We equip car body shops, and our customers want one large robot arm that moves body parts between stations and fixtures.
We need a six-axis industrial robot arm on a floor stand, with a first gripping tool. The control cabinet is bought separately.

1. Payload 165 kg including the tool, at 2,650 mm from the turning axis to the wrist centre.
2. The wrist carries 900 N m about its rolling and bending axes and 450 N m about the tool's axis. It bends at least 110° each way.
3. Stations stand all round, so the arm turns a whole circle. Speeds: body axes 90°/s, wrist 110°/s, tool 180°/s.
4. It returns to a taught point within 0.5 mm.
5. The arm without its stand weighs at most 1,400 kg, for our 1.5 t hoists.
6. The stand raises the arm's foot by about 300 mm, keeps its feet within 1,100 × 1,000 mm and takes M20 floor anchors.
7. Tool face to ISO 9409-1-125-6-M10. The first tool holds roof-rail assemblies of up to 12 kg by their hat section, 60 mm wide and 42 mm deep, at two points at least 300 mm apart.
8. The cabinet supplies 400 V drive power, 24 V, signals and air at 6 bar. All of it connects near the floor; tool services must reach the forearm.
9. Three-shift work in dust and weld spatter, IP54, 0 to 40 °C.
10. Each body axis is caught mechanically at full speed and load. Every axis holds its load when power fails.
11. Any motor can be changed with the arm standing in its cell.
12. 3,000 a year, at a works cost below €25,000 for arm, stand and tool.

We are a machine builder with machining, gear cutting, hardening, grinding, sheet-metal, welding and paint shops. Our lathes take work up to 650 mm long. Contract suppliers cast, forge, extrude, press, mould plastics and rubber, and wind springs. Drives, bearings, seals and connectors come from catalogues.

---

**What 165 kg does at 2,650 mm**

I rate the wrist at 921 N m, which is 165 kg × 9.81 × 0.569 m. At full reach the wrist centre is 2.34 m in front of the shoulder axis J2. The payload alone then puts 165 × 9.81 × (2.34 + 0.57) = 4,700 N m on J2. With the arm's own weight I estimate 8,800 N m even with the load close to the wrist. J2 therefore decides the layout.

A lower arm of 1,075 mm, a forearm of 1,280 mm set 225 mm above the elbow, and a shoulder 312 mm in front of the turning axis reach 2,655 mm with J2 leaning 76° forward.

**Three layout choices**

| Question | Option | At the brief's limits | Result |
|---|---|---|---|
| Elbow drive | Push rod from the shoulder | At full reach the arms are 14° from straight, so a 235 mm crank in line with elbow and wrist has a lever of 57 mm and 3,920 N m needs 69 kN | Rejected |
| | Motor and reducer at the elbow | Same torque at any angle | Chosen |
| Weight on J2 | Larger drive alone | 8,800 N m is twice the chosen reducer's rating | Rejected |
| | Counterweight 0.5 m behind J2 | 5,800 N m needs 1,180 kg, which breaks the 1,400 kg limit | Rejected |
| | Spring balancer | About 120 kg | Chosen |
| Wrist motors | At the wrist | 51 kg × 9.81 × 1.28 m = 640 N m more on J3 | Rejected |
| | Behind the gear case at the elbow | About 30 N m | Chosen, at the price of three concentric shafts |

**The balancer**

Two nested springs in a can pull a rod on a 235 mm crank of the lower arm. The pull grows from 11.5 to 25 kN over a 226 mm stroke. At full reach its lever is 233 mm, so it gives 25 kN × 0.233 m = 5,800 N m. The line of pull crosses J2 about 2° before the arm is upright, so the springs help on both sides. The can swings on two trunnions.

**Drives, axis by axis**

An error of 0.5 mm at 2,650 mm is 0.65 arc minutes. A planetary gearbox with 3 arc minutes of play would let the tool wander 2.3 mm, so all six axes have cycloidal reducers. Two motor sizes cover the arm, which serves the price: 30 N m at stall for J1 to J3, 12 N m for the wrist. The motor column is stall torque × ratio × 0.8.

| Axis | Steady load, N m | Motor gives, N m | Reducer rated, N m | Motor speed, rpm |
|---|---|---|---|---|
| J1 | Acceleration only | 3,810 | 4,900 | 2,780 at 105°/s |
| J2 | Up to 4,550 after the balancer (estimate) | 4,630 | 4,410 | 3,370 at 105°/s |
| J3 | 3,025 from payload, plus forearm and wrist | 4,440 | 3,920 | 3,240 at 105°/s |
| J4 | 921 | 1,190 | 1,000 | 2,680 at 130°/s |
| J5 | 921 | 1,320 | 1,000 | 2,970 at 130°/s |
| J6 | 461 | 800 | 600 | 2,910 at 210°/s |

The motors run to 3,500 rpm. The reducers' built-in angular contact bearings carry J1 to J4 and J6. J5 is a fork, with its reducer on one side and a bearing 85 × 110 × 13 on the other.

**Three shafts in one forearm**

Spur gears drive three concentric shafts. The outer one turns the J4 reducer; the inner two reach the wrist and turn corners through bevel gears. Sliding splines let the aluminium forearm grow: 0.85 m × 11 × 10⁻⁶ × 40 K = 0.4 mm more than the steel. The J4 to J6 shafts exceed our 650 mm lathes, so each is two lengths, lapped and welded.

The forearm tube is 152 mm across at its rear with a bore of about 126 mm. Load and wrist bend it there with about 3,000 N m, which is about 16 MPa.

**A whole circle, and still a stop**

A fixed stop would take a piece out of the circle. Instead a lug under the turret pushes a shuttle that slides 50 mm either way in the base. Half the shuttle's horn (25 mm) and half the lug (19 mm) leave 6 mm, or 1° past 180° at a radius of 350 mm.

Each end of J1, J2 and J3 has a crash buffer that folds by up to 50 mm and is then renewed. I estimate 5.1, 4.8 and 2.1 kJ, which fold 43, 32 and 24 mm at 120, 150 and 90 kN. The J2 blow, 150 kN × 0.246 m = 37 kN m, is also what the stand and its anchors must hold.

Backward, J2 swings to 57°. A crash there folds its buffer by 30 mm. With a swing to 60° the arm would touch the balancer at 32 mm, which is too close. The 3° add 246 mm × 0.052 = 13 mm of room, so it would touch at 45.

**Materials and processes at 3,000 a year**

| Pieces | Material | Process | What it asks of the shape |
|---|---|---|---|
| Base | Cast iron | Sand casting, milling | One core; faces milled from three sides |
| Turret, lower arm | Ductile iron | Cored sand casting, milling | Draft, 3 mm stock on machined faces |
| Elbow, forearm, wrist housing, swing body | A356 | Cored sand casting, milling | Deep screws with reduced torque |
| Stand | S235 | Sawn tube, laser-cut plate, welding | Seats skimmed after welding |
| Gears | 16MnCr5 | Turning, hobbing or milling, case-hardening | Teeth thinned, as flanks aren't ground |
| Wrist shafts | 42CrMo4 | Drawn tube, turned, welded, ground | Wheel and bearing seats finished last |
| Balancer can, covers | S355 | Sawn tube, turned discs | Bore honed after welding |
| Encoder caps | PBT-GF30 | Injection moulding | 3 mm walls, 3° draft |

Price and mass settle the metals together. Iron is cheaper and the 1,400 kg allow it up to the elbow. Aluminium is kept for the castings beyond, which load J3. Price also favours a welded stand and straight bevel teeth.

**The tool**

A 20 mm plate carries two bought power clamps 340 mm apart, centred on the flange by a pilot and a dowel.

**Cables that turn with the arm**

Power, signals and air enter a panel at the rear of the base. One harness rises through an 88 mm pipe in the J1 reducer. Half a turn over 500 mm twists it by 360° a metre, so beside the air hose it holds single cores and thin torsion cables. It passes J2 and J3 in loops. Tool socket and air outlet sit on the elbow, and no cable enters the wrist.

**Building and servicing it**

The turret, with the J1 reducer bolted under it, goes onto the base, which stands open from below for the reducer's screws. Lower arm, balancer, elbow and forearm follow. The balancer is closed in a press and pinned with the arm upright. The wrist is built and shimmed aside, then slid onto the splines. The wired robot is lifted onto two locating pins and held by eight M20 screws.

Each motor comes off with four screws, and the largest pinion, 88 mm, passes the 100 mm opening behind its motor's seat. The axis must be propped first, because its brake is in the motor. Gear rooms have grease nipples and outlet plugs.

**Check against the brief**

Two things that the design needs are not in the model below yet: larger reducers for J2 and J3, and the clamps' valve and hoses. They hold up its release for needs 1, 7 and 8. The base holds it up for safety until its castings prove sound. The sums still due for needs 6 and 12 hold it up too.

| Need | Verdict |
|---|---|
| 1 Payload and reach | Reach met, 2,655 mm. Payload missed for long stays at the wrist's full offset, where J2 and J3 pass their ratings; nearer in, to be tested |
| 2 Wrist | Met by rating: 1,000, 1,000 and 600 N m for 900, 900 and 450; the 100 N m left on J5 would carry 47 kg at the flange, more than the parts it bends weigh. Bends 125° |
| 3 Circle and speeds | Met: ±180°; 105, 130 and 210°/s |
| 4 Repeatability | To be tested |
| 5 Mass | Met by estimate, 1,210 kg; 190 kg are left for the larger J2 and J3 reducers, which now weigh 117 kg together |
| 6 Stand | Sizes met: 299 mm high, feet within 990 × 846 mm, 22 mm holes for M20 anchors. The stand's strength and the anchors' pull under J2's blow must be worked out before release |
| 7 Tool | Face and 340 mm spacing met. Grip missed until the clamps have air, and then to be tested |
| 8 Services | Met as far as the outlets on the elbow; missed beyond them, as the clamps have no valve or hoses |
| 9 Environment | Joints sealed; IP54, heat and spring life to be tested, as are the harness's life and its sleeves under weld spatter. The reducers' life in three shifts must be worked out from the customers' cycles |
| 10 Stops and brakes | Brakes met: J2 holds 35 × 192.75 = 6,750 N m against 4,550, and J3 35 × 185 = 6,475 against 3,965 plus the forearm. J4 to J6 hold 1,480, 1,650 and 1,000 against 921, 921 and 461. Crashes to be tested |
| 11 Motor change | Met, with the axis propped |
| 12 Cost | Not costed; to be set against the €25,000 before release, with the larger reducers, valve and hoses. Served by two motor sizes, iron up to the elbow, the welded stand and straight bevels |

**Weak spots**

- With the forearm thrown over backward and the load at full offset, J2 is 3% over its reducer's rating. That pose is for short stays. J2 needs a reducer rated above 4,550 N m plus what a heavier elbow adds, and of a higher ratio, as its motor has only 80 N m to spare. Need 3's 90°/s allows a ratio of up to 3,500 / 15 = 233, at which the same motor gives 30 × 233 × 0.8 = 5,590 N m.
- J3 has 895 N m left after the payload. The wrist, about 80 kg at 1.2 m, takes 940 and the forearm comes on top, so a level forearm with the load at full offset is over the rating. That pose too is for short stays. J3 needs a larger reducer, at more weight and price; its motor leaves 4,440 − 3,025 − 940 = 475 N m for the forearm, whose share must be worked out.
- The tool can't grip without a valve and hoses for its clamps. Hoses from the elbow must follow J4 and J6 through 360° either way and J5 through 125°. Their length and holders, the valve's place and the turns that the controller may then allow J4 and J6 must be worked out.
- The J6 shaft runs at up to 2,835 rpm and whirls at about 3,600. The controller must limit its motor's speed, as 3,500 rpm there would bring the shaft to 3,415. A run-up must confirm the margin; if the shaft shakes, it needs a support midway, inside the J5 shaft.
- The base may have a shrinkage void near the stop's trough, where J1's crash lands 120 kN. The foundry therefore chills that spot in the mould. The first castings must still be cut open, and no arm is released until the cuts show sound iron.

design.py (build123d, millimetres) builds the pieces and their assembly, and ends with product, the parts list, where each made piece names the folder of its shop programs. Its other words: bodies: what moves as one, the first standing still; joins: how the copies of a body hold; joints: a tree, each at 0 in the pose drawn; stops: copies that meet at the end of a range; loops: pins that close a linkage; couples: gears, screws, belts and cables; followers: pushed along until they touch; springs: their two ends; order: each copy with the way it comes from, and how far; show: about six seconds of the product at work; stands: false if it is held, hung or bolted down; mounted: what a wall, door or bench holds; pushed: stays until it is moved on; yearly: how many are made in a year; spec: the ratings, loads, sizes and flows of such a product; drives: what moves each axis; tools: tool points with their payload; harnesses: wires and cables with their ends, holds and runs, cut to length; tolerances: datums, sizes and fits that matter, by piece. Part 1 of 5:

FILE: design.py
"""Six-axis industrial robot arm, 165 kg payload and 2,650 mm reach, on a welded riser, with a handling tool."""

import math
from functools import cache
from typing import NamedTuple

from build123d import *


PITCH = {4: 0.7, 5: 0.8, 6: 1, 8: 1.25, 10: 1.5, 12: 1.75, 16: 2, 20: 2.5, 24: 3}
CLEARANCE = {4: 4.5, 5: 5.5, 6: 6.6, 8: 9, 10: 11, 12: 13.5, 16: 17.5, 20: 24}
SOCKET_HEAD = {4: (7, 3), 5: (8.5, 4), 6: (10, 5), 8: (13, 6), 10: (16, 8), 12: (18, 10), 16: (24, 14), 20: (30, 17)}
KEY = {5: (5, 3, 2.3), 6: (4, 2.5, 1.6), 8: (7, 4, 3.3), 10: (8, 5, 3.3)}  # DIN 6885 by width, 6 in the low form: height, depth in shaft and hub
CIRCLIP = {35: (1.5, 37, 1.6, 30), 42: (1.75, 44.5, 1.85, 37), 55: (2, 58, 2.15, 48), 80: (2.5, 83.5, 2.65, 70)}  # DIN 472 by bore: thickness, groove, its width, opening
SHIM = 0.5  # DIN 988; the fitter picks 0.3 to 0.7 for the bevels' backlash and contact pattern
SPLINE_PLAY = 0.03  # off the thickness of a shaft's teeth
SPLINE_ANGLE, SPLINE_SHIFT = 25, -0.5  # a gear hob's flanks for the 30 degrees of DIN 5480
SLIP = 0.04  # off a shaft that slides into its bore
PRESS = 0.03  # the interference of a press fit
K5, N7 = 0.01, 0.02  # a bearing's interference on its shaft, and in its housing
G6 = 0.015  # off a ground shaft that is pushed in by hand
REGISTER, SMALL_REGISTER = 0.1, 0.05  # on the milled bore for a bought unit's spigot: over and under 200 across
STOCK = 3  # on cast faces that are machined
DRAFT = 1.5
EDGE_BREAK = 0.5  # the chamfer on cut edges that a hand meets; small pieces are tumbled instead
MOULD_DRAFT = 3
MOULD_LEAN = math.tan(math.radians(MOULD_DRAFT))
DOWEL, DOWEL_LENGTH = 10, 30
DOWEL_SLIP = DOWEL + 0.03  # its hole in the piece that comes off
SPRING_PIN, SPRING_PIN_LENGTH = 10, 24  # ISO 8752
ORIGIN = ((0, 0),)


# ---------------------------------------------------------------- kinds of size

def facing(way, x=0, y=0, z=0):
    """The plane through a point that looks one way; on upright planes the second axis is z."""
    normal, across = {"+x": ((1, 0, 0), (0, 1, 0)), "-x": ((-1, 0, 0), (0, -1, 0)), "+y": ((0, 1, 0), (-1, 0, 0)),
                      "-y": ((0, -1, 0), (1, 0, 0)), "+z": ((0, 0, 1), (1, 0, 0)), "-z": ((0, 0, -1), (1, 0, 0))}[way]
    return Plane((x, y, z), x_dir=across, z_dir=normal)


def polar(radius, angle):
    return radius * math.cos(math.radians(angle)), radius * math.sin(math.radians(angle))


def bolt_circle(d, count, start=None):
    """Evenly spaced points; without a start angle they straddle the first axis."""
    return [polar(d / 2, (180 / count if start is None else start) + 360 * k / count) for k in range(count)]


def oblong(u0, u1, v0, v1, radius=0):
    return [(u0, v0, radius), (u1, v0, radius), (u1, v1, radius), (u0, v1, radius)]


def octagon(flats, radius):
    return [(u, v, radius) for u, v in bolt_circle(flats / math.cos(math.pi / 8), 8)]


def both_sides(half):
    """An outline that is symmetric about its first axis."""
    return [*half, *[(p[0], -p[1], *p[2:]) for p in reversed(half)]]


class Holes(NamedTuple):
    """Holes from a plane inward. Kinds: drill, flat (counterbore), ream, tap. A bare one lies open to the hand, and is countersunk."""
    plane: Plane
    points: list
    d: float
    depth: float
    kind: str = "drill"
    through: bool = False
    fine: float = 0
    bare: bool = False

    @property
    def pitch(self):
        return self.fine or PITCH[self.d]

    @property
    def pilot_depth(self):
        return self.depth + (0 if self.through else 2 * self.pitch)


def gauge_hole(plane):
    """One of two across a joint. A bridge with two pins enters both when the axis stands at zero, for mastering"""
    return Holes(plane, ORIGIN, 6, 8, "ream", bare=True)


def pin_holes(plane, points):
    return Holes(plane, points, SPRING_PIN, SPRING_PIN_LENGTH / 2 + 0.5)


class Seat(NamedTuple):
    """A round machined face or bore, from its floor outward. A fit has a lead-in at its mouth."""
    plane: Plane
    d: float
    height: float
    cored: float = 0  # diameter that is open before the cut
    lead: float = 0
    points: list = ORIGIN


class Flat(NamedTuple):
    """An oblong machined face."""
    plane: Plane
    u0: float
    u1: float
    v0: float
    v1: float
    height: float = STOCK


class Groove(NamedTuple):
    """A circlip's groove in a bore, from its inner flank outward."""
    plane: Plane
    d: float
    width: float


def circlip_groove(plane, bore):
    return Groove(plane, *CIRCLIP[bore][1:3])


class Trough(NamedTuple):
    """A cast hollow whose floor and walls are milled."""
    floor: Flat
    depth: float

    @property
    def outline(self):
        return oblong(*self.floor[1:5], 10)

    @property
    def plane(self):
        return self.floor.plane


class Neck(NamedTuple):
    """A groove round a turned piece, from the diameter over it down to d."""
    over: float
    d: float
    start: float
    end: float


class Gland(NamedTuple):
    """An O-ring's groove in a face, along an outline."""
    plane: Plane
    outline: list


class RoundGland(NamedTuple):
    """Likewise along a circle."""
    plane: Plane
    d: float

    @property
    def ring(self):
        """Bore and cord of its O-ring."""
        return self.d - LID_CORD, LID_CORD

    @property
    def place(self):
        return self.plane.offset(LID_CORD / 2 - GLAND_DEPTH).location


class Rebate(NamedTuple):
    """A face behind a flange, outside an outline; a disc cutter reaches it from the flange's front, toward which the plane looks."""
    plane: Plane
    outline: list
    reach: float
    width: float


class Rim(NamedTuple):
    """The broken edge of a face, round its outline or round a hollow in it."""
    plane: Plane
    outline: list
    hollow: bool = False


class RoundRim(NamedTuple):
    """Likewise along circles."""
    plane: Plane
    d: float
    hollow: bool = False
    points: list = ORIGIN


def underside(outline):
    """An outline as its plane's other side sees it."""
    return [(u, -v, *rest) for u, v, *rest in reversed(outline)]


def plate_rims(outline, thickness):
    return [Rim(Plane.XY.offset(thickness), outline), Rim(facing("-z"), underside(outline))]


class Bolts(NamedTuple):
    """Socket screws across a joint face, whose normal points to their heads."""
    plane: Plane
    points: list
    m: int
    length: float
    grip: float
    washer: float = 0

    @property
    def tapped(self):
        return Holes(self.plane, self.points, self.m, math.ceil(self.length - self.grip - self.washer + 1.5 * PITCH[self.m]), "tap")

    @property
    def clear(self):
        return Holes(self.plane.offset(self.grip), self.points, CLEARANCE[self.m], self.grip, through=True)

    def tapped_through(self, wall):
        return Holes(self.plane, self.points, self.m, wall, "tap", True)

    def sunk(self, depth):
        return Holes(self.plane.offset(self.grip + depth), self.points, SOCKET_HEAD[self.m][0] + 1.5, depth, "flat")

    @property
    def places(self):
        return [self.plane.location * Pos(u, v, self.grip + self.washer) for u, v in self.points]


def end_bolt(z, m, length, washer):
    return Bolts(Plane.XY.offset(z), ORIGIN, m, length, washer)


class Round(NamedTuple):
    """A turned piece: steps of (diameter, from, to) along z, with a chamfer on each corner that stands out."""
    outside: list
    inside: list = ()
    chamfer: float = 0.5

    def line(self, inner=False):
        steps, way, points = self.inside if inner else self.outside, -1 if inner else 1, []
        for k, (d, start, end) in enumerate(steps):
            for z, other, inward in ((start, k - 1, 1), (end, k + 1, -1)):
                rise = way * (d - steps[other][0]) / 2 if 0 <= other < len(steps) else math.inf
                corner = [(d / 2 - way * self.chamfer, z), (d / 2, z + inward * self.chamfer)]
                points += corner[::inward] if rise > 2 * self.chamfer else [(d / 2, z)]
        return points

    @property
    def profile(self):
        return self.line() + (self.line(True)[::-1] or [(0, self.outside[-1][2]), (0, self.outside[0][1])])


class Spur(NamedTuple):
    """An involute spur gear, cut on the largest step of its blank; key is the width of its keyway.
    The flanks are thinned for the quench in place of being ground"""
    module: float
    teeth: int
    blank: Round
    key: int = 0
    backlash: float = 0.09

    @property
    def face(self):
        return max(self.blank.outside)[1:]

    @property
    def bore(self):
        return min(self.blank.inside)


class Mitre(NamedTuple):
    """Straight bevel teeth of a 1 : 1 pair, with stub tips; front and back are measured from the apex."""
    module: float
    teeth: int
    front: float
    back: float
    backlash: float = 0.12

    def heel(self, height):
        """Radius and distance from the apex of a point on the back cone, at a height over the pitch cone."""
        pitch = self.module * self.teeth / 2
        return pitch + height / math.sqrt(2), pitch - height / math.sqrt(2)

    @property
    def head(self):
        r, z = self.heel(0.8 * self.module)
        return [(r * self.front / z, self.front), (r, z), (r, self.back)]

    def gap(self, z):
        """The space between two teeth, in the plane at z."""
        count = self.teeth * math.sqrt(2)
        flank = []
        for height in (-1.25, -0.6, -0.15, 0.35, 0.85, 1.6):
            on_cone = self.module * (count / 2 + height)
            angle = (math.pi / count - tooth_angle(self.module, count, self.backlash, on_cone)) * math.sqrt(2)
            r, at = self.heel(height * self.module)
            flank.append(polar(r * z / at, -math.degrees(angle)))
        return both_sides(flank)


class Spline(NamedTuple):
    """An involute spline of module 1, centred on its flanks, with a tooth of the shaft on +x."""
    teeth: int

    @property
    def shaft(self):
        return self.teeth + 1

    @property
    def hub(self):
        return self.teeth - 1

    @property
    def neck(self):
        """The hob runs out over it."""
        return self.teeth - 4

    def flanks(self, in_hub, count=3):
        """Points on each flank, anticlockwise."""
        low, high, play = (-0.6, 0.7, 0) if in_hub else (SPLINE_SHIFT - 1.25, 0.6, SPLINE_PLAY)
        play -= 2 * SPLINE_SHIFT * math.tan(math.radians(SPLINE_ANGLE))
        radii = [self.teeth / 2 + low + (high - low) * k / (count - 1) for k in range(count)]
        return [[polar(r, 360 * k / self.teeth + side * math.degrees(tooth_angle(1, self.teeth, play, r, SPLINE_ANGLE))) for r in radii[::-side]]
                for k in range(self.teeth) for side in (-1, 1)]


def tooth_angle(module, teeth, backlash, radius, degrees=20):
    """Half the angle that an involute tooth spans at a radius."""
    pitch, rack = module * teeth / 2, math.radians(degrees)
    pressure = math.acos(min(1, pitch * math.cos(rack) / radius))
    return (math.pi * module / 2 - backlash) / (2 * pitch) + math.tan(rack) - rack - math.tan(pressure) + pressure


class Hat(NamedTuple):
    """A folded hat section along x. Each brim's edge is a line of (x, distance from the middle)."""
    sheet: float
    width: float
    height: float
    right: list
    left: list
    holes: list = ()
    hole: float = 0


class Socket(NamedTuple):
    """The bulkhead housing of a heavy-duty connector."""
    at: tuple
    flange: tuple
    body: tuple
    screws: tuple

    @property
    def holes(self):
        return [(u * self.screws[0] / 2, v * self.screws[1] / 2) for u in (-1, 1) for v in (-1, 1)]


class Buffer(NamedTuple):
    """A crash buffer: a steel tube on a stud, which folds up under a steady force."""
    kilonewtons: float
    wall: float
    stud: int

    def hole(self, seat):
        return Holes(seat, ORIGIN, self.stud, BUFFER_STUD + 3, "tap")


class Motor(NamedTuple):
    """An AC servo motor: flange face at z = 0, shaft toward -z, sockets toward +y."""
    square: float
    length: float
    flange: float
    circle: float
    bolt: int
    spigot: float
    shaft: float
    shaft_length: float
    key: int
    end_screw: int
    cap: float
    cap_height: float
    cap_step: tuple  # diameter of the crown, and where it begins
    cap_corner: float
    seal: float

    def bolts(self, plane):
        return Bolts(plane, bolt_circle(self.circle, 4), self.bolt, self.flange + 1.5 * self.bolt, self.flange)

    @property
    def cap_bolts(self):
        return Bolts(Plane.XY.offset(self.length), bolt_circle(self.cap + 11, 4, 0), 4, 12, CAP_BRIM)

    @property
    def cap_gland(self):
        """It lies under the cap's wall, which keeps the brim flat between the screws"""
        return Gland(facing("-z"), octagon(self.cap, self.cap_corner))

    @property
    def sockets(self):
        """Mouths of the power and the pulse coder socket."""
        return [(0, self.square / 2 + 14, self.length - back) for back in (70, 22)]


class Reducer(NamedTuple):
    """A two-stage cycloidal reducer: the carrier's face at z = 0, the input toward +z."""
    od: float
    spigot: float
    hub: float
    length: float
    front: float  # of the case's flange
    back: float
    plate: float  # thickness of the carrier's output plate
    race: float  # section of the main bearings
    bearing: tuple  # of the input gear, one at each end
    ratio: float
    torque: float
    kg: float

    @property
    def bore(self):
        return self.bearing[0]

    @property
    def bearings_at(self):
        return self.plate - self.bearing[2], self.length - self.race / 2 - 2 - self.bearing[2]

    @property
    def crank_gear(self):
        return round(0.4 * (self.hub / 2 - self.race - self.bore / 2))

    @property
    def cranks(self):
        return bolt_circle(self.bore + 2 * self.crank_gear + 1, 3, 60)

    @property
    def discs(self):
        return self.plate + self.race, self.length - self.race - 8


# ---------------------------------------------------------------- axes

RISER_HEIGHT = 300
SHOULDER_X, SHOULDER_Z = 312, 670
ARM_LENGTH = 1075
FOREARM_Z, FOREARM_LENGTH = 225, 1280
FLANGE_X = 215
POSE = {"J1": -90, "J2": 47, "J3": 3, "J4": 0, "J5": 40, "J6": 0}  # from lower arm upright and forearm level; + is forward and down
RANGE = {"J1": (-180, 180), "J2": (-57, 76), "J3": (-155, 72), "J4": (-360, 360), "J5": (-125, 125), "J6": (-360, 360)}  # J3 against the lower arm; 360 in all against the floor

# ---------------------------------------------------------------- bought drives

CAP_WALL, CAP_BRIM = 3, 5
CAP_FILLET, CAP_ROUND = CAP_WALL / 2, 4  # inside and outside each corner between its walls
MAIN_MOTOR = Motor(square=174, length=262, flange=17, circle=200, bolt=12, spigot=114.3, shaft=35, shaft_length=62, key=10, end_screw=10, cap=150, cap_height=78, cap_step=(132, 34), cap_corner=16, seal=124.4)
WRIST_MOTOR = Motor(square=130, length=255, flange=13, circle=145, bolt=8, spigot=110, shaft=24, shaft_length=40, key=8, end_screw=6, cap=108, cap_height=60, cap_step=(94, 26), cap_corner=36, seal=114.4)
MOTOR_SHOULDER = 5  # the shaft's shoulder stands this far before the flange
J1_RV = Reducer(od=520, spigot=440, hub=390, length=146, front=108, back=146, plate=32, race=24, bearing=(140, 175, 18), ratio=37.34, torque=4900, kg=125)
J2_RV = Reducer(od=372, spigot=328, hub=290, length=140, front=55, back=85, plate=32, race=18, bearing=(60, 78, 10), ratio=192.75, torque=4410, kg=66)
J3_RV = Reducer(od=326, spigot=282, hub=250, length=140, front=60, back=85, plate=32, race=16, bearing=(60, 78, 10), ratio=185, torque=3920, kg=51)
J4_RV = Reducer(od=218, spigot=183, hub=166, length=80, front=14, back=50, plate=20, race=10, bearing=(60, 78, 10), ratio=57, torque=1000, kg=14)
J5_RV = Reducer(od=194, spigot=160, hub=136, length=72, front=30, back=50, plate=14, race=8, bearing=(30, 47, 9), ratio=81, torque=1000, kg=9.5)
J6_RV = Reducer(od=184, spigot=150, hub=126, length=67, front=19, back=37, plate=20, race=8, bearing=(25, 42, 9), ratio=81, torque=600, kg=8.5)
CASE_SETBACK = 6  # of each case behind its carrier's face
CASE_CORD, FACE_CORD = 3.53, 3.1  # O-rings on the spigots and in flat faces
CASE_GROOVE, FACE_GROOVE = 2.8, 2.4  # their depths
LID_CORD, GLAND_WIDTH, GLAND_DEPTH = 2.4, 3, 1.85  # O-rings under lids and caps
WRIST_SEAL = 124.4  # bore of the O-rings between the wrist housing and the J4 and J5 reducers
J1_SEAL = 430.7  # likewise between J1 reducer and turret
CARRIER_SEALS = {J2_RV: 190.1, J3_RV: 158.3}  # and between the lower arm and its two reducers
GREASE_WAY = 9
PILOT = 4  # depth to which a carrier enters the link that it carries

# ---------------------------------------------------------------- riser

RISER_SIDE = 840
RISER_PLATE = 25
RISER_HOLE = 380
RISER_SKIM = 1  # off the seats of the base, after welding
POST, POST_WALL = 100, 6
RAIL, RAIL_WALL = 50, 4
RAIL_WIDTH = 80
FOOT_PLATE, FOOT_REACH = 12, 80
GUSSET, GUSSET_HEIGHT, GUSSET_OFFSET = 12, 75, 34
POST_AT = RISER_SIDE / 2 - POST / 2 - 5
POST_LENGTH = RISER_HEIGHT - RISER_PLATE - FOOT_PLATE
RAIL_LENGTH = 2 * POST_AT - POST
RISER_OUTLINE = oblong(-RISER_SIDE / 2, RISER_SIDE / 2, -RISER_SIDE / 2, RISER_SIDE / 2, 10)
RISER_RIMS = plate_rims(RISER_OUTLINE, RISER_PLATE)
RISER_HOLE_RIMS = [RoundRim(rim.plane, RISER_HOLE, True) for rim in RISER_RIMS]
FOOT_OUTLINE = oblong(-POST / 2 - 8, POST / 2 + FOOT_REACH, -POST / 2 - 8, POST / 2 + 8, 5)
FOOT_ANCHOR = Holes(Plane.XY.offset(FOOT_PLATE), [(POST / 2 + 48, 0)], 22, FOOT_PLATE, through=True)
GUSSET_OUTLINE = [(0, 0), (FOOT_REACH - 8, 0), (FOOT_REACH - 8, 10), (10, GUSSET_HEIGHT), (0, GUSSET_HEIGHT)]

# ---------------------------------------------------------------- cable clips

CLIP_BAND, CLIP_WALL, CLIP_TAB = 15, 2.5, 2
BUNDLES = {"Large": 30, "Medium": 23, "Small": 20}


def clip_offset(d):
    """From a P-clip's screw to the middle of its bundle: across, and up."""
    return d / 2 + CLIP_WALL + 7, d / 2 + CLIP_WALL


def clip_bolt(plane):
    return Bolts(plane, ORIGIN, 6, 12, CLIP_TAB)


# Each plane lies under a clip's screw, with its first axis along the bundle
BASE_CLIP = Plane((-122, -clip_offset(BUNDLES["Large"])[0], 58), (-1, 0, 0), (0, 0, -1))
RECESS_Y = -32  # the harness rises on J1 and turns back down in a recess of the turret's cheek, clear of the balancer
CHEEK_CLIPS = [Plane((x + clip_offset(BUNDLES["Large"])[0], RECESS_Y, z), (0, 0, -1), (0, 1, 0)) for x, z in ((0, 675), (-155, 600))]
CLIP_BAR, CLIP_BAR_PLANE = 5, facing("-y", -50, -52, 420)  # a bar in the cheek's window holds the branch to the turret's motors clear of the part that twists
CLIP_BAR_OUTLINE = oblong(-134, 12, -15, 15, 4)
CLIP_BAR_BOLTS = Bolts(Plane.XY, [(-98, 0), (-122, 0)], 6, 16, CLIP_BAR)
CLIP_BAR_SEAT = Plane((0, 0, 0), (-1, 0, 0), (0, 0, -1))
TURRET_CLIPS = [Plane((20, 195, 376), (1, 1, 0), (0, 0, 1)), Plane((135, 290, 356), (1, 0, 0), (0, 0, 1)), Plane((140, -175, 376), (1, -1, 0), (0, 0, 1))]
ARM_PAD_X, ARM_PAD_Y = 52, 299
ARM_CLIPS = [Plane((ARM_PAD_X - clip_offset(BUNDLES["Medium"])[0], ARM_PAD_Y, z), (0, 0, 1), (0, 1, 0)) for z in (420, 690)]
LOOP_LEAN = 40  # the first clip on the elbow throws the loop outward, clear of the lower arm's head
ELBOW_CLIPS = [Plane((215, 162, 355), (0, *polar(1, 90 + LOOP_LEAN)), (0, *polar(1, LOOP_LEAN))),
               Plane((215, 70, 400), (0, -1, 0), (0, 0, 1)), Plane((215, -151, 300), (0, 0, -1), (0, -1, 0))]
CLIP_BOSS = 36

# ---------------------------------------------------------------- base and J1

BASE_REAR = -412
BASE_FOOT, BASE_SEAT, BASE_SPOT = 32, 30, 42
BASE_DECK, DECK_WALL = 150, 28  # the J1 carrier stands on it
BASE_RIM_Z, BASE_RIM = 252, 580
BASE_WALL = 14
BASE_BODY_Z, BASE_WING_Z = 195, 168
BASE_FOOT_OUTLINE = oblong(BASE_REAR + 4, 345, -305, 305, 25)
BASE_BODY = both_sides([(BASE_REAR - 10, -200, 12), (-225, -200, 20), (-185, -298, 20), (165, -298, 20), (205, -205, 20), (302, -165, 30)])
BASE_SPINE = both_sides([BASE_BODY[0], (200, -200, 20), (302, -155, 30)])  # it stands a step above the shoulders at its sides
BASE_WINGS = oblong(BASE_REAR + 8, -345, -292, 292, 14)
BASE_NOTCH, BASE_NOTCH_X = (44, 85), 275  # wide, high
BASE_ROOM = both_sides([(BASE_REAR + 16, -186, 12), (-215, -186, 30), (-175, -284, 12), (156, -284, 12), (194, -194, 30), (288, -155, 20)])
BASE_SPINE_ROOM = both_sides([(-320, -180, 12), (194, -180, 30), (284, -142, 20)])
BASE_WING_ROOM = oblong(BASE_REAR + 22, -359, -278, 278, 10)
BASE_WELL = [(0, 100), (72, 100), (72, BASE_DECK + 4.5), (205, BASE_DECK + 4.5, 3), (210, BASE_DECK - 8, 6), (262, BASE_DECK - 8, 12), (266, 270), (0, 270)]
WELL_MOUTH = 2 * BASE_WELL[-2][0] - 1  # at the milled rim
BASE_RIBS = (55, 90, 125, -55, -90, -125, 0)
WELL_DRAIN = 14
WELL_DRAINS = [Holes(facing(way, z=BASE_WELL[4][1] + WELL_DRAIN / 2 - 1).offset(294), ORIGIN, WELL_DRAIN, 54, bare=True) for way in ("+y", "-y")]  # from under the J1 seal
BASE_FLOOR, HATCH, HATCH_LEDGE = 16, 400, 26  # the cable room's floor, with the opening for the J1 carrier's screws and the harness
HATCH_PLANE = facing("-z", z=11)
HATCH_COVER, HATCH_SHEET = 440, 3
HATCH_BOLTS = Bolts(Plane.XY, bolt_circle(426, 12), 5, 10, HATCH_SHEET)
HATCH_GLAND = RoundGland(HATCH_PLANE, HATCH + 12)
BASE_BOLTS = Bolts(Plane.XY, [(x, y) for x in (-312, -252, 245, 305) for y in (-262, 262)], 20, 55, BASE_SEAT + 3)
LOCATOR_HEAD, LOCATOR_SHANK, LOCATORS_AT = (20, 15), (12, 18), [(275, 232), (-282, -232)]  # DIN 6321, one round and one flattened
BASE_EYES = [Holes(Plane.XY.offset(BASE_WING_Z), both_sides([(-374, -250)]), 20, 32, "tap", bare=True),
             Holes(Plane.XY.offset(BASE_FOOT), both_sides([(315, -205)]), 20, BASE_FOOT, "tap", True, bare=True)]  # for eyebolts DIN 580
RISER_HOLES = [Holes(Plane.XY.offset(RISER_PLATE), ORIGIN, RISER_HOLE, RISER_PLATE, through=True),
               Holes(Plane.XY.offset(RISER_PLATE - RISER_SKIM), BASE_BOLTS.points, BASE_BOLTS.m, RISER_PLATE - RISER_SKIM, "tap", True),
               Holes(Plane.XY.offset(RISER_PLATE - RISER_SKIM), LOCATORS_AT, LOCATOR_SHANK[0], RISER_PLATE - RISER_SKIM, "ream", True)]
BASE_PADS = [Flat(facing("-z"), u, u + 150, v, v + 110) for u in (-357, 200) for v in (-312, 202)]
RISER_SEATS = [pad._replace(plane=RISER_HOLES[1].plane, height=RISER_SKIM) for pad in BASE_PADS]
J1_PLANE = Plane.XY.offset(BASE_DECK)
J1_CARRIER = Bolts(facing("-z", z=BASE_DECK), bolt_circle(330, 18), 16, 50, DECK_WALL)
TURRET_Z = BASE_DECK + J1_RV.back
J1_CASE = Bolts(facing("-z", z=TURRET_Z), bolt_circle(484, 24), 12, 55, J1_RV.back - J1_RV.front)
J1_PILOT = 400
J1_OUTLET_R = 182  # old grease leaves the carrier under its lower main bearing; a pin opposite sets that hole over the base's
J1_OUTLET_GLAND = RoundGland(facing("-z", J1_OUTLET_R), 17)
J1_PIN = pin_holes(J1_PLANE, [(-J1_OUTLET_R, 0)])._replace(depth=15.5)
EARTH_BOLT = Bolts(facing("-z", -100, 75, 114), ORIGIN, 6, 12, 1.6)  # on a bare spot face

# Each end of J1 to J3 has a buffer that is met one degree past the range, is crushed, and is then renewed. At full speed and reach, with the load 569 mm from J5,
# J1 brings 5.1 kJ and crushes 43 of the 50 mm, J3 2.1 kJ and 24 mm, J2 4.8 kJ and 32 mm; backward 4.5 and 30, where the arm would touch the balancer at 45
BUFFER, BUFFER_LENGTH, BUFFER_CAP, BUFFER_STUD, OVERRUN = 40, 75, 10, 15, 1
J1_BUFFER, J2_BUFFER, J3_BUFFER = Buffer(120, 4.5, 12), Buffer(150, 5, 12), Buffer(90, 3.5, 10)

# A lug under the turret pushes a greased shuttle to either end of a trough in the base, which leaves J1 its whole turn
J1_STOP_R, SHUTTLE_TRAVEL = 350, 50
SHUTTLE, HORN = (60, 100, 42), (38, 50, 113)  # across its travel, along it, high
SHUTTLE_SEATS = [facing(way, 0, side * SHUTTLE[1] / 2, SHUTTLE[2] / 2) for way, side in (("-y", -1), ("+y", 1))]
SHUTTLE_CUTS = [*[Flat(facing(way).offset(HORN[k] / 2), -40, 40, SHUTTLE[2], HORN[2] + 4, (SHUTTLE[k] - HORN[k]) / 2) for k, axis in enumerate("xy") for way in ("+" + axis, "-" + axis)],
                *map(J1_BUFFER.hole, SHUTTLE_SEATS)]
STOP_LID, STOP_LID_HALF = 15, (56, 186)
STOP_LID_PLANE = facing("+z", -J1_STOP_R, 0, BASE_BODY_Z - STOP_LID)
STOP_LID_OUTLINE = both_sides([(side * STOP_LID_HALF[0], -STOP_LID_HALF[1], 10) for side in (-1, 1)])
STOP_LID_RIM = Rim(Plane.XY.offset(STOP_LID), STOP_LID_OUTLINE)
STOP_LID_SLOT = both_sides([(side * (HORN[0] / 2 + 1.5), -128, 4) for side in (-1, 1)])
STOP_SLOT_RIM = Rim(STOP_LID_RIM.plane, STOP_LID_SLOT, True)
STOP_LID_BOLTS = Bolts(Plane.XY, [(x, y) for x in (-44, 44) for y in (-130, -38, 0, 38, 130)], 12, 35, STOP_LID)
TROUGH_HALF = SHUTTLE[0] / 2 + 0.5, SHUTTLE[1] / 2 + BUFFER_LENGTH + SHUTTLE_TRAVEL
TROUGHS = [Trough(Flat(STOP_LID_PLANE.offset(-sunk), -x, x, -y, y), depth) for (x, y), sunk, depth in
           (([half + 1 for half in STOP_LID_HALF], 0, STOP_LID), (TROUGH_HALF, SHUTTLE[2] + 1, SHUTTLE[2] + 1))]
PAST_DRUM = [(TROUGHS[0].floor.u1 - aside, v) for aside, v in ((0, -80), (16, 0), (0, 80))]  # the chamfer stops where the base's drum is too close for the cutter
TROUGH_RIM = Rim(STOP_LID_PLANE.offset(STOP_LID), [*TROUGHS[0].outline[:2], *PAST_DRUM, *TROUGHS[0].outline[2:]], True)
J1_LUG, J1_LUG_X = both_sides([(225, -19, 5), (256, -19, 10), (298, -52, 10), (325, -52, 6)]), (304, 373)  # z, y
TROUGH_DRAINS = [Holes(facing(way, 18 - J1_STOP_R, 0, TROUGHS[1].plane.origin.Z + 4).offset(196.5), ORIGIN, 10, 30, bare=True) for way in ("+y", "-y")]

PANEL = 5
PANEL_PLANE = facing("-x", BASE_REAR, 0, 95)
PANEL_OUTLINE = oblong(-182, 182, -80, 80, 8)
PANEL_RIMS = plate_rims(PANEL_OUTLINE, PANEL)
PANEL_LAND = [(-200, -93, 0), (200, -93, 0), (195, 100, 6), (-195, 100, 6)]  # the face that milling leaves on the base
PANEL_WINDOW = oblong(-155, 155, -58, 28, 14)
PANEL_BOLTS = Bolts(PANEL_PLANE, [(u, v) for u in (-169, -56, 56, 169) for v in (-70, 70)], 6, 12, PANEL)
PANEL_GLAND = Gland(PANEL_PLANE, oblong(-161, 161, -63, 63, 18))  # sockets and battery box bring their own gaskets
POWER_SOCKET = Socket((-88, -30), (140, 45), (112, 35), (130, 32))  # size 24 B
SIGNAL_SOCKET = Socket((118, -12), (45, 95), (35, 65), (32, 83))  # size 10 B, upright
SOCKETS, SOCKET_DEPTH = [POWER_SOCKET, SIGNAL_SOCKET], 14
SOCKET_BOLTS = Bolts(Plane.XY.offset(PANEL), [(socket.at[0] + u, socket.at[1] + v) for socket in SOCKETS for u, v in socket.holes], 4, 10, 6)
BATTERY_AT, BATTERY_BOX, BATTERY_FLANGE = (38, -12), 76, 98
BATTERY_BOLTS = Bolts(Plane((*BATTERY_AT, PANEL)), [(u, v) for u in (-44, 44) for v in (-44, 44)], 4, 10, 6)
CELL_D, CELL_LENGTH = 33, 61  # IEC R20
CELLS_AT = bolt_circle(50, 4)
BULKHEAD = dict(d=16, kind="tap", through=True, fine=1.5)  # for air unions and the tool's socket
BULKHEAD_ENDS = (-20, 14)  # their mouths, from the face that they are screwed against
AIR_INLET = Holes(Plane.XY.offset(PANEL), [(-88, 12)], depth=PANEL, **BULKHEAD)

PIPE_TOP = 236
PIPE = Round([(132, -8, 0), (100 - SLIP, 0, PIPE_TOP)], [(88, -8, PIPE_TOP)], 1.5)
PIPE_NECK = Neck(PIPE.outside[0][0], 100 - 2 * FACE_GROOVE, 4, 8)
# A rubber boot snaps over the pipe's mouth, and the harness turns in its greased lip
BOOT_SKIRT, BOOT_HEIGHT, BOOT_LIP = 10, 44, BUNDLES["Large"] / 2
BOOT_AT = PIPE_TOP - BOOT_SKIRT
BOOT_NECK = Neck(PIPE.outside[1][0], 97.6, BOOT_AT + 2, BOOT_AT + 6)
BOOT_INSIDE = [(50.5, 0), (50, 2), (49, 3.5), (49, 6), (50, 6), (50, BOOT_SKIRT), (45, BOOT_SKIRT), (BOOT_LIP + 2, BOOT_HEIGHT - 12, 6), (BOOT_LIP, BOOT_HEIGHT)]
BOOT_OUTSIDE = [(53.5, 0), (53, BOOT_SKIRT + 3, 3), (46, BOOT_SKIRT + 3, 3), (BOOT_LIP + 4.5, BOOT_HEIGHT - 10, 4), (BOOT_LIP + 1.5, BOOT_HEIGHT)]
PIPE_BOLTS = Bolts(facing("-z"), bolt_circle(117, 4), 6, 16, 8)
J1_WHEEL = Spur(2.5, 102, Round([(156, -3, 18), (260, 18, 40)], [(J1_RV.bore, -3, 0), (104, 0, 24), (146, 24, 40)]))
J1_WHEEL_Z = TURRET_Z + 4
J1_WHEEL_BOLTS = Bolts(Plane.XY, bolt_circle(122, 6), 8, 35, 24)
J1_PINION = Spur(2.5, 24, Round([(50, MOTOR_SHOULDER, 43), (65, 43, 69)], [(MAIN_MOTOR.shaft, MOTOR_SHOULDER, 69)]), MAIN_MOTOR.key)
J1_MOTOR_Y = -J1_WHEEL.module * (J1_WHEEL.teeth + J1_PINION.teeth) / 2
J1_MOTOR = Plane((0, J1_MOTOR_Y, 385), (0, -1, 0), (0, 0, 1))
J1_MOTOR_PAD = oblong(-87, 87, -87, 87, 14)
PIPE_SEAL, PIPE_SEAL_Z = (100, 120, 12), 360

# ---------------------------------------------------------------- turret and J2

TABLE_Z, TABLE = 300, 26
TABLE_OUTLINE = [(-250, -275, 25), (190, -275, 25), (335, -100, 40), (335, 110, 60), (185, 358, 30), (-296, 358, 20), (-296, -70, 40)]
TURRET_HUB = [(0, 320), (168, 320), (156, 362, 14), (88, 362), (75, 374), (0, 374)]
TURRET_ROOM = [(0, 280), (196, 280), (196, 308), (146, 308), (142, 312), (138, 343), (135, 346), (54, 346), (54, 380), (0, 380)]
CHEEK_Y, CHEEK = -18, 34
CHEEK_OUTLINE = [(-280, 315), (300, 315), (340, 700), (215, 858), (105, 792, 150), (-190, 800, 400), (-430, 755, 50), (-445, 660, 50), (-315, 520, 120)]
CHEEK_WINDOW = [(-135, 340, 10), (95, 340, 10), (95, 535, 75), (-135, 535, 75)]
CHEEK_RECESS = [(-190, 450, 20), (50, 450, 20), (50, 780, 70), (-190, 780, 100)]
STAY_Y, STAY = 350, 26  # the left cheek
STAY_OUTLINE = [(-280, 315), (-20, 315), (-45, 420, 80), (-365, 775, 45), (-452, 690, 45), (-315, 500, 120)]
STAY_RIB = [(-50, 318), (-32, 318), (-55, 415, 70), (-338, 724), (-352, 712), (-71, 407, 52)]
CROSS_WALL = [(-284, 315), (-258, 315), (-268, 395, 8), (-292, 395, 8)]
CROSS_RIB, CROSS_RIBS_Y, RIB = [(-272, 318), (-168, 318), (-272, 390)], (118, 218), 16
CHEEK_RIB = [(-268, 318), (-246, 318), (-283, 524, 140), (-358, 648, 6), (-380, 642, 6), (-303, 518, 120)]
LUG_RIB = [(312, 318), (369, 318), (346, 396), (332, 396)]
TURRET_EYES = Holes(Plane.XY.offset(TABLE_Z + TABLE), [(-215, -235), (175, -235), (225, 200), (-215, 285)], 20, TABLE, "tap", True, bare=True)  # for eyebolts DIN 580
TURRET_TAPPED = [Holes(facing("+y", 0, TABLE_OUTLINE[4][1], TABLE_Z + TABLE / 2), [(50 * k, 0) for k in range(-1, 4)], 12, 20, "tap", bare=True),
                 Holes(facing("+y", -92, STAY_Y, 380), [(0, -20), (0, 20)], 8, 14, "tap", bare=True)]  # for fork brackets and the user's equipment
PEDESTAL_FRONT = [(298, 315), (322, 315), (350, 400, 150), (450, 510), (420, 515), (328, 412, 150)]
PEDESTAL_WEB = [(150, 315), (310, 315), (338, 405), (425, 505), (150, 560)]
SHOULDER = facing("+y", SHOULDER_X, 0, SHOULDER_Z)
J2_Y = 170  # face of the carrier
J2_FLANGE_Y = J2_Y - J2_RV.back
J2_MOTOR_Y = -15
SHOULDER_BARREL = [(0, -100), (214, -100, 12), (220, 72, 10), (192, J2_FLANGE_Y + STOCK), (0, J2_FLANGE_Y + STOCK)]
SHOULDER_ROOM = [(0, -110), (187, -110), (179, -10), (167, 2), (124, 2), (120, J2_MOTOR_Y - STOCK), (52, J2_MOTOR_Y - STOCK),
                 (52, 18), (112, 18), (120, 26), (158, 26), (160, 28), (160, 100), (0, 100)]
J2_PLANE = facing("-y", y=J2_Y)
J2_CASE = Bolts(SHOULDER.offset(J2_FLANGE_Y), bolt_circle(351, 24), 12, 50, J2_RV.back - J2_RV.front)
J2_CARRIER = Bolts(facing("+y", y=J2_Y), bolt_circle(240, 18), 16, 50, 28)
J2_MOTOR = Plane((SHOULDER_X, J2_MOTOR_Y, SHOULDER_Z), (-1, 0, 0), (0, -1, 0))

STOP_BLOCK, STOP_LEAN = (80, 40, 42), 19  # along its travel, across it, high; its ends lean to meet the buffers squarely
STOP_OUTLINE = [(u * (STOP_BLOCK[0] + v * STOP_BLOCK[1] * math.tan(math.radians(STOP_LEAN))) / 2, v * STOP_BLOCK[1] / 2) for u, v in ((-1, -1), (1, -1), (1, 1), (-1, 1))]
STOP_BOLTS = Bolts(Plane.XY, [(-22, 0), (22, 0)], 12, 45, 29)
STOP_DOWEL = (20, 40)  # it takes the blow in shear
J2_STOP_R, J3_STOP_R, BUFFER_Z = 246, 206, 24
STOP_PADS = [facing("-y", 0, 116, J2_STOP_R), Plane((0, 191, ARM_LENGTH - J3_STOP_R), (-1, 0, 0), (0, -1, 0))]
STOP_LUG, STOP_LUG_WIDTH = [(0, -52), (0, 24, 4), (-42, 24, 20), (-84, -36, 20), (-72, -84)], 78  # along its buffer, outward
LUG_POCKET, LUG_POCKET_AT = [(0, -1), (14, -1), (12, 56, 8), (0, 56)], (-42, -19)


def stop_dowel_hole(plane):
    return Holes(plane, ORIGIN, STOP_DOWEL[0], STOP_DOWEL[1] / 2 + 1, "ream")


def buffer_seat(pad, side):
    """The foot of the buffer that touches one end of the stop block on a pad. Its second axis points away from the joint."""
    out = Vector(polar(1, 90 - side * (90 + STOP_LEAN)))
    return Plane(pad * Plane(Vector(side * STOP_BLOCK[0] / 2, 0, BUFFER_Z) + out * BUFFER_LENGTH, (0, 0, side), -out).location)


J2_BUFFERS = [buffer_seat(Pos(SHOULDER.origin) * Rot(0, end + side * OVERRUN, 0) * STOP_PADS[0].location, side) for end, side in zip(RANGE["J2"], (-1, 1))]
J3_BUFFERS = [buffer_seat(Rot(0, -end - side * OVERRUN, 0) * Pos(0, 0, -ARM_LENGTH) * STOP_PADS[1].location, -side) for end, side in zip(RANGE["J3"], (-1, 1))]

# ---------------------------------------------------------------- balancer

TRUNNION_X, TRUNNION_Z, BALANCER_Y = -386, 706, 160
CRANK, CRANK_TURN = 235, Rot(0, 5, 0)  # from J2 back and up to the rod's pin; the springs start to lift just before the arm is upright
CAN, CAN_WALL, CAN_FROM, CAN_TO = 254, 8.5, -204, 364
CAN_BORE = 237.6  # honed after welding
COVER, COVER_FACE = 288, CAN_TO + 20
# The rod pulls with 11.5 to 25 kN. The can hangs in two sealed spherical roller bearings (44 kN static each), which follow the cheeks as they bend;
# the eye runs on two greased needle bearings (39 kN each) between seals, and floats on its pin
TRUNNION_BEARING, TRUNNION_BEARING_AT = (25, 52, 23), 125
EYE_BEARING, EYE_SEAL = (40, 47, 16), (40, 47, 4)
ROD_BUSH, ROD_WIPER = (40, 44, 40), (40, 50, 7)  # the bush only guides
CAN_SEAT = 123  # the bosses stand in shallow seats that leave the bore unbroken
CAN_BOSS_D, CAN_BOSS_FACE = 68, TRUNNION_BEARING_AT + TRUNNION_BEARING[2]
CAN_BOSS = Round([(CAN_BOSS_D - 0.3, CAN_SEAT, CAN_BOSS_FACE)], [(46, CAN_SEAT, TRUNNION_BEARING_AT), (TRUNNION_BEARING[1] - N7, TRUNNION_BEARING_AT, CAN_BOSS_FACE)])
CAN_SEATS = [Seat(facing(way, y=side * CAN_SEAT), CAN_BOSS_D, CAN / 2 - CAN_SEAT) for way, side in (("+y", 1), ("-y", -1))]
OUTER_SPIGOT, INNER_SPIGOT, SPRING_STEP = 180, 137, 8  # each spring is centred at both ends, and the inner one stands on the outer one's spigot
SPRING_SEAT, WIPER_AT = CAN_TO - 4, COVER_FACE - ROD_WIPER[2]
ROD_BUSH_AT = WIPER_AT - ROD_BUSH[2] - 3
FRONT_COVER = Round([(INNER_SPIGOT, ROD_BUSH_AT, SPRING_SEAT - SPRING_STEP), (OUTER_SPIGOT, SPRING_SEAT - SPRING_STEP, SPRING_SEAT), (CAN_BORE - 0.3, SPRING_SEAT, CAN_TO),
                     (COVER, CAN_TO, COVER_FACE)], [(ROD_BUSH[1], ROD_BUSH_AT, WIPER_AT), (ROD_WIPER[1], WIPER_AT, COVER_FACE)], 1)
REAR_COVER = Round([(COVER - 24, CAN_FROM - 28, CAN_FROM - 22), (COVER, CAN_FROM - 22, CAN_FROM), (CAN_BORE - 0.3, CAN_FROM, CAN_FROM + 4)], chamfer=1)
TIE_POINTS = bolt_circle(267, 8)
TIE_ROD, TIE_FROM, TIE_TO = 10, CAN_FROM - 12, COVER_FACE + 13
TIE = Round([(TIE_ROD, TIE_FROM, TIE_TO)], chamfer=1)
TIE_THREADS = (15, 25)
JACK_HOLE = Holes(facing("-z", z=CAN_FROM - 28), ORIGIN, 10, 32, "tap", True, 1)  # a screw in place of its plug holds the rod while its pin is fitted
TIE_TAPPED = Holes(Plane.XY.offset(CAN_FROM), TIE_POINTS, TIE_ROD, 14.5, "tap")
TIE_CLEAR = Holes(Plane.XY.offset(COVER_FACE), TIE_POINTS, CLEARANCE[TIE_ROD], COVER_FACE - CAN_TO, through=True)
EYE_R, EYE_SHANK, EYE_WIDTH = 34, 72, 42
EYE_OUTLINE = [(-EYE_SHANK, -22, 3), (-EYE_R, -EYE_R, 40), (EYE_R, -EYE_R, EYE_R - 1), (EYE_R, EYE_R, EYE_R - 1), (-EYE_R, EYE_R, 40), (-EYE_SHANK, 22, 3)]
EYE_THREAD = Holes(facing("-x", -EYE_SHANK, 0, EYE_WIDTH / 2), ORIGIN, 24, 33, "tap", fine=2)
EYE_LOCK = Holes(Plane.XY.offset(EYE_WIDTH), [(16 - EYE_SHANK, 0)], 6, (EYE_WIDTH - EYE_THREAD.d) / 2, "tap", True)
EYE_SET_SCREW = 8  # long
EYE_CUTS = [Seat(Plane.XY, EYE_BEARING[1], EYE_WIDTH, lead=0.5), EYE_THREAD]
PISTON_AT = -644  # its spring seat, from the rod's pin
PISTON_BACK, PISTON_HUB = PISTON_AT - 18, (PISTON_AT + 6, PISTON_AT + 30)
ROD_THREADS = [(PISTON_BACK + 1, PISTON_HUB[0] + 6), (-EYE_SHANK + 30, -EYE_SHANK + 4)]  # from the tip
ROD = Round([(24, PISTON_BACK + 1, PISTON_HUB[1]), (40 - SLIP, PISTON_HUB[1], -EYE_SHANK), (21, -EYE_SHANK, -EYE_SHANK + 4), (24, -EYE_SHANK + 4, -EYE_SHANK + 30)], chamfer=1.5)
PISTON = Round([(CAN_BORE - 1.5, PISTON_BACK, PISTON_AT), (OUTER_SPIGOT, PISTON_AT, PISTON_AT + SPRING_STEP), (INNER_SPIGOT, PISTON_AT + SPRING_STEP, PISTON_HUB[1])],
               [(58, PISTON_BACK, PISTON_HUB[0]), (24.5, *PISTON_HUB)], 1)
GUIDE_STRIP = (1.5, 9.7)  # thick, wide
PISTON_NECK = Neck(PISTON.outside[0][0], CAN_BORE - 0.3 - 2 * GUIDE_STRIP[0], PISTON_AT - 14, PISTON_AT - 4)
PISTON_VENTS = Holes(Plane.XY.offset(PISTON_HUB[1]), bolt_circle(94, 4), 12, PISTON_HUB[1] - PISTON_BACK, through=True)
# Hot-coiled 51CrV4, ground, shot-peened and preset: 780 MPa at most in work, a safety of 1.2 for millions of whole strokes, and 10 mm short of solid with J2's buffer crushed.
# They are 3.6 and 4.4 coil diameters long, where seated ends buckle from 5.3, and are wound against each other
OUTER_SPRING = {"wire": 23, "outer": 230, "active_coils": 9, "free_length": 745, "hand": "right"}
INNER_SPRING = {"wire": 18, "outer": 176, "active_coils": 11, "free_length": 695, "hand": "left"}
TRUNNION_FACE = 222  # of the turret's bosses, from the balancer's axis
TRUNNION_BOSS = [(17, -70), (50, -70), (54, -66), (58, -8), (50, STOCK), (17, STOCK)]
TRUNNION_SHOULDER = CAN_BOSS_FACE + 0.3 - TRUNNION_FACE
TRUNNION = Round([(TRUNNION_BEARING[0] - G6, -98, TRUNNION_SHOULDER), (32, TRUNNION_SHOULDER, -71), (45 - SLIP, -71, 0), (92, 0, 10)], chamfer=1)
TRUNNION_SEATS = [facing(way, TRUNNION_X, BALANCER_Y + side * TRUNNION_FACE, TRUNNION_Z) for way, side in (("+y", 1), ("-y", -1))]
TRUNNION_BOLTS = Bolts(Plane.XY, bolt_circle(72, 8), 6, 20, 10)
EARS, EAR, EAR_R = (116, 183), 21, 44
EAR_OUTLINE = [(-140, -125), (-CRANK - EAR_R, -30, EAR_R - 2), (-CRANK - EAR_R, 30, EAR_R - 2), (-140, 125)]
ROD_PIN = Round([(EYE_BEARING[0] - G6, -85, 0), (68, 0, 8)], chamfer=1)
ROD_PIN_SEAT = Plane(CRANK_TURN * facing("+y", -CRANK, EARS[1] + EAR - 2, 0).location)
ROD_PIN_BOLTS = Bolts(Plane.XY, bolt_circle(55, 4), 6, 16, 8)
EYE_MIDDLE = ROD_PIN_SEAT.origin.Y - BALANCER_Y  # along the pin
ROD_PIN_PORT = Holes(Plane.XY.offset(ROD_PIN_BOLTS.grip), ORIGIN, 10, 8, "tap", fine=1)  # its grease comes out between the needle bearings
ROD_PIN_CUTS = [ROD_PIN_BOLTS.clear, ROD_PIN_PORT, Holes(ROD_PIN_PORT.plane, ORIGIN, 6, ROD_PIN_BOLTS.grip + EYE_MIDDLE + 8),
                Holes(facing("+x", EYE_BEARING[0] / 2, 0, -EYE_MIDDLE), ORIGIN, 3, EYE_BEARING[0] / 2)]

# ---------------------------------------------------------------- lower arm and J3

ARM_PARTING, ARM_WALL = 232, 15
ARM_ROWS = [(100, -122, 160, 121, 266), (260, -82, 168, 121, 267), (410, -60, 168, 130, 271), (560, -53, 162, 154, 280),
            (710, -60, 155, 182, 288), (850, -88, 151, 196, 292), (1000, -130, 150, 197, 293)]  # z, rear, front, right, left
ARM_FOOT_R, ARM_HEAD_R = 198, 177
EYE_RELIEF = oblong(-ARM_FOOT_R - 10, 9 - ARM_FOOT_R, -80, 80)  # in the rim between the ears
J3_Y = 250
J3_FLANGE_Y = J3_Y - J3_RV.back
ARM_FOOT = [(0, 119), (ARM_FOOT_R - 2, 119, 3), (ARM_FOOT_R + 1, ARM_PARTING), (ARM_FOOT_R, 270, 14), (0, 270)]
ARM_HEAD = [(0, 194), (ARM_HEAD_R - 1, 194, 3), (ARM_HEAD_R, ARM_PARTING), (ARM_HEAD_R - 2, 296, 14), (0, 296)]
ARM_FOOT_ROOM = [(0, 100), (188, 100), (187, 134, 4), (169, 140, 6), (168, J2_Y - PILOT - 0.5), (141, J2_Y - PILOT - 0.5), (141, J2_Y - STOCK), (90, J2_Y - STOCK), (84, J2_Y + 5, 4), (0, J2_Y + 5)]
ARM_HEAD_ROOM = [(0, 180), (170, 180), (170, 194), (165.5, 194, 2), (165, 208, 4), (147, 214, 6), (146, J3_Y - PILOT - 0.5), (121, J3_Y - PILOT - 0.5), (121, J3_Y - STOCK), (74, J3_Y - STOCK), (68, J3_Y + 5, 4), (0, J3_Y + 5)]
ARM_FOOT_DISH = [(0, 194), (96, 194, 4), (102, 200), (166, 200, 14), (173, 270, 3), (180, 270), (180, 280), (0, 280)]
ARM_HEAD_DISH = [(0, 273), (76, 273, 4), (82, 280), (140, 280, 8), (145, 296, 3), (152, 296), (152, 305), (0, 305)]
J3_PLANE = facing("-y", y=J3_Y)
J3_CARRIER = Bolts(facing("+y", 0, J3_Y, ARM_LENGTH), bolt_circle(200, 16), 16, 50, 28)
J3_CASE = Bolts(facing("+y", y=J3_FLANGE_Y), bolt_circle(305, 16), 12, 50, J3_RV.back - J3_RV.front)
J3_FLOOR_Y = J3_Y - J3_RV.length - 3
J3_MOTOR_Y = 76
J3_MOTOR = Plane((0, J3_MOTOR_Y, 0), (0, 0, -1), (0, -1, 0))
ARM_PAD = facing("+y", ARM_PAD_X, ARM_PAD_Y, 555)
ARM_PAD_SIZE = (124, 310)
ARM_CORE_HOLES, ARM_CORE_HOLE = [(0, -65), (0, 65)], 52
ARM_EYE = Holes(ARM_PAD, ORIGIN, 12, 22, "tap", bare=True)  # for an eyebolt DIN 580
ARM_TAPPED = Holes(facing("-y", 42, 182, 775), [(u, v) for u in (-30, 30) for v in (-22, 22)], 8, 11, "tap", bare=True)  # for the user's equipment
GUARD_BRIM = [(-110, 58), (110, 58)]
GUARD = Hat(2, 68, 44, GUARD_BRIM, GUARD_BRIM, [(u, v) for u in (-90, 90) for v in (-48, 48)], 8)
GUARD_BOLTS = Bolts(Plane(ARM_PAD.origin, (0, 0, 1), (0, 1, 0)), GUARD.holes, 6, 12, GUARD.sheet)

# ---------------------------------------------------------------- elbow and forearm

CASE_REAR, CASE_FRONT = 180, 280  # faces of the wrist drives' gear case
CASE_HALF, CASE_TOP, CASE_BOTTOM = 145, 394, -120
GEAR_ROOM = oblong(-117, 117, 126, 366, 30)
GEAR_ROOM_FLOOR = 202
CASE_LID = oblong(-CASE_HALF + 2, CASE_HALF - 2, 98, CASE_TOP - 2, 43)
LID = 23
ELBOW_POCKET, ELBOW_POCKET_Y = [(165, -90), (226, -90, 10), (258, 84, 10), (165, 84)], (-122, 110)
ELBOW_CHIN = [(CASE_FRONT - 2, 92), (CASE_FRONT - 42, CASE_BOTTOM - 1), (CASE_FRONT - 2, CASE_BOTTOM - 1)]
ELBOW_BARREL = [(0, 50), (174, 50, 14), (178, 156, 5), (168, J3_FLANGE_Y + STOCK), (0, J3_FLANGE_Y + STOCK)]
ELBOW_ROOM = [(0, 40), (142, 40), (136, J3_MOTOR_Y - STOCK, 8), (52, J3_MOTOR_Y - STOCK), (52, J3_FLOOR_Y), (137, J3_FLOOR_Y, 3), (137, 200), (0, 200)]
ELBOW_WEB, ELBOW_WEB_Y = [(20, -168), (200, -108), (200, 240), (150, 240, 40), (20, 168)], (102, 138)
ELBOW_GUSSET = [(-85, 60), (125, -141, 20), (200, -141), (200, 110), (-85, 110)]
LID_BOLTS = Bolts(facing("+x", CASE_FRONT), [(side * y, z) for side in (-1, 1) for y, z in ((60, 112), (130, 160), (130, 246), (130, 332), (60, 379))], 10, 45, LID, 2)
LID_DOWELS = Holes(LID_BOLTS.plane, [(130, 203), (-130, 203)], DOWEL, DOWEL_LENGTH / 2 + 2, "ream")
LID_GLAND = Gland(facing("-x", CASE_FRONT), oblong(-121, 121, 122, 370, 34))
OUTLET_LEG, OUTLET_WALL, OUTLET_LENGTH = 50, 5, 70  # the angle that carries the tool's air union and socket
OUTLET_PLANE = Plane((230, -CASE_HALF, 125), (0, -1, 0), (1, 0, 0))
OUTLET_BOLTS = Bolts(facing("+x", y=38), [(0, -16), (0, 16)], 6, 16, OUTLET_WALL)
OUTLETS = Holes(facing("+y", 30, OUTLET_WALL), [(0, -16), (0, 16)], depth=OUTLET_WALL, **BULKHEAD)
FOREARM_LID = [*CASE_LID[:2], (CASE_HALF + 0.5, FOREARM_Z), *CASE_LID[2:], (-CASE_HALF - 0.5, FOREARM_Z)]
LID_FIELD, LID_FLANK = oblong(-119, 119, 123, 368, 30), 2  # it stays as cast inside the milled screw seats, whose cut runs out in its sloping flank
FOREARM_AXIS = facing("+x", z=FOREARM_Z)
J4_X = 1025
J4_FLANGE_X = J4_X - J4_RV.back
FOREARM_SKIN = [(0, 295), (106, 295), (86, 330, 30), (86, 368, 5), (76, 376, 8), (73, 872, 6), (80, 878, 4), (80, 904, 14), (109, 948, 10), (109, J4_FLANGE_X + 5), (0, J4_FLANGE_X + 5)]
FOREARM_SEAL, FOREARM_SEAL_X = (50, 68, 8), 913  # in a wall that keeps the J4 reducer's grease out of the tube
FOREARM_ROOM = [(0, 260), (36, 260), (36, 322), (63, 345, 15), (61, 880, 30), (68, FOREARM_SEAL_X - 3, 8), (30, FOREARM_SEAL_X - 3), (30, FOREARM_SEAL_X + 9),
                (73, FOREARM_SEAL_X + 9, 4), (87, 943, 6), (87, 990), (0, 990)]
FOREARM_PADS = Holes(Plane.XY.offset(FOREARM_Z + 82), [(x, y) for x in (470, 620, 770) for y in (-16, 16)], 8, 11, "tap", bare=True)
J4_PLANE = facing("-x", J4_X - FOREARM_LENGTH)
J4_WASHER = (8.4, 15, 1.6)  # ISO 7092
J4_CASE = Bolts(FOREARM_AXIS.offset(J4_FLANGE_X), bolt_circle(200, 16), 8, 55, J4_RV.back - J4_RV.front, J4_WASHER[2])
J4_CARRIER = Bolts(facing("+x", J4_X - FOREARM_LENGTH), bolt_circle(148, 16), 8, 50, 37, J4_WASHER[2])

# Wheels and long shafts are measured along the forearm from J3, pinions from their motor's flange
J4_BEARING, J5_BEARING, J6_BEARING = (50, 80, 16), (35, 55, 10), (17, 35, 10)  # each between a shoulder and a circlip
J4_BEARING_X, J5_BEARING_X, J6_BEARING_X = 296, 262, 199
J4_CIRCLIP = circlip_groove(facing("-x", J4_BEARING_X, 0, FOREARM_Z), J4_BEARING[1])
J5_CIRCLIP = circlip_groove(facing("-z", z=J5_BEARING_X), J5_BEARING[1])
J6_CIRCLIP = circlip_groove(FOREARM_AXIS.offset(J6_BEARING_X + J6_BEARING[2]), J6_BEARING[1])
J6_BOSS, J6_BOSS_X = 54, 213
J6_RELIEF = Seat(FOREARM_AXIS.offset(J6_BEARING_X - 1), 30, 1)  # clears the inner ring, and is shallow because a motor screw's hole ends behind it
# An anvil backs the J6 bearing's inner ring through the gear case's rear wall while the shaft is pressed in; a sealing cap then shuts the way.
# It passes 4 mm from the nearest motor screw's thread
SEALING_CAP, SEALING_CAP_BOSS = (20, 4), 32
ANVIL_WAY = Seat(facing("-x", J6_BEARING_X, 0, FOREARM_Z), SEALING_CAP[0], J6_BEARING_X - CASE_REAR, lead=0.5)
SEALING_CAP_SEAT = facing("-x", CASE_REAR + 1 + SEALING_CAP[1], 0, FOREARM_Z)
J4_WHEEL = Spur(2, 78, Round([(160, 257, 275), (66, 275, 290), (59, 290, J4_BEARING_X)], [(55 - N7, 257, 272), (50 - PRESS, 272, J4_BEARING_X)]), 6)
J5_HUB_X = 255
J5_WHEEL = Spur(2, 72, Round([(148, 234, 252), (60, 252, J5_HUB_X)], [(35 - PRESS, 234, J5_HUB_X)]), 6)
J5_SPACER = Round([(41, J5_HUB_X, J5_BEARING_X)], [(35.1, J5_HUB_X, J5_BEARING_X)], 0.3)
J6_WHEEL = Spur(2, 41, Round([(86, 214, 232)], [(22, 214, 232)]), 5)
J4_PINION = Spur(2, 36, Round([(42, MOTOR_SHOULDER, 76), (76, 76, 96)], [(24, MOTOR_SHOULDER, 43), (32, 43, 96)]), WRIST_MOTOR.key)
J5_PINION = Spur(2, 42, Round([(42, MOTOR_SHOULDER, 53), (88, 53, 73)], [(24, MOTOR_SHOULDER, 43), (32, 43, 73)]), WRIST_MOTOR.key)
J6_PINION = Spur(2, 40, Round([(42, MOTOR_SHOULDER, 33), (84, 33, 52)], [(24, MOTOR_SHOULDER, 43), (32, 43, 52)]), WRIST_MOTOR.key)
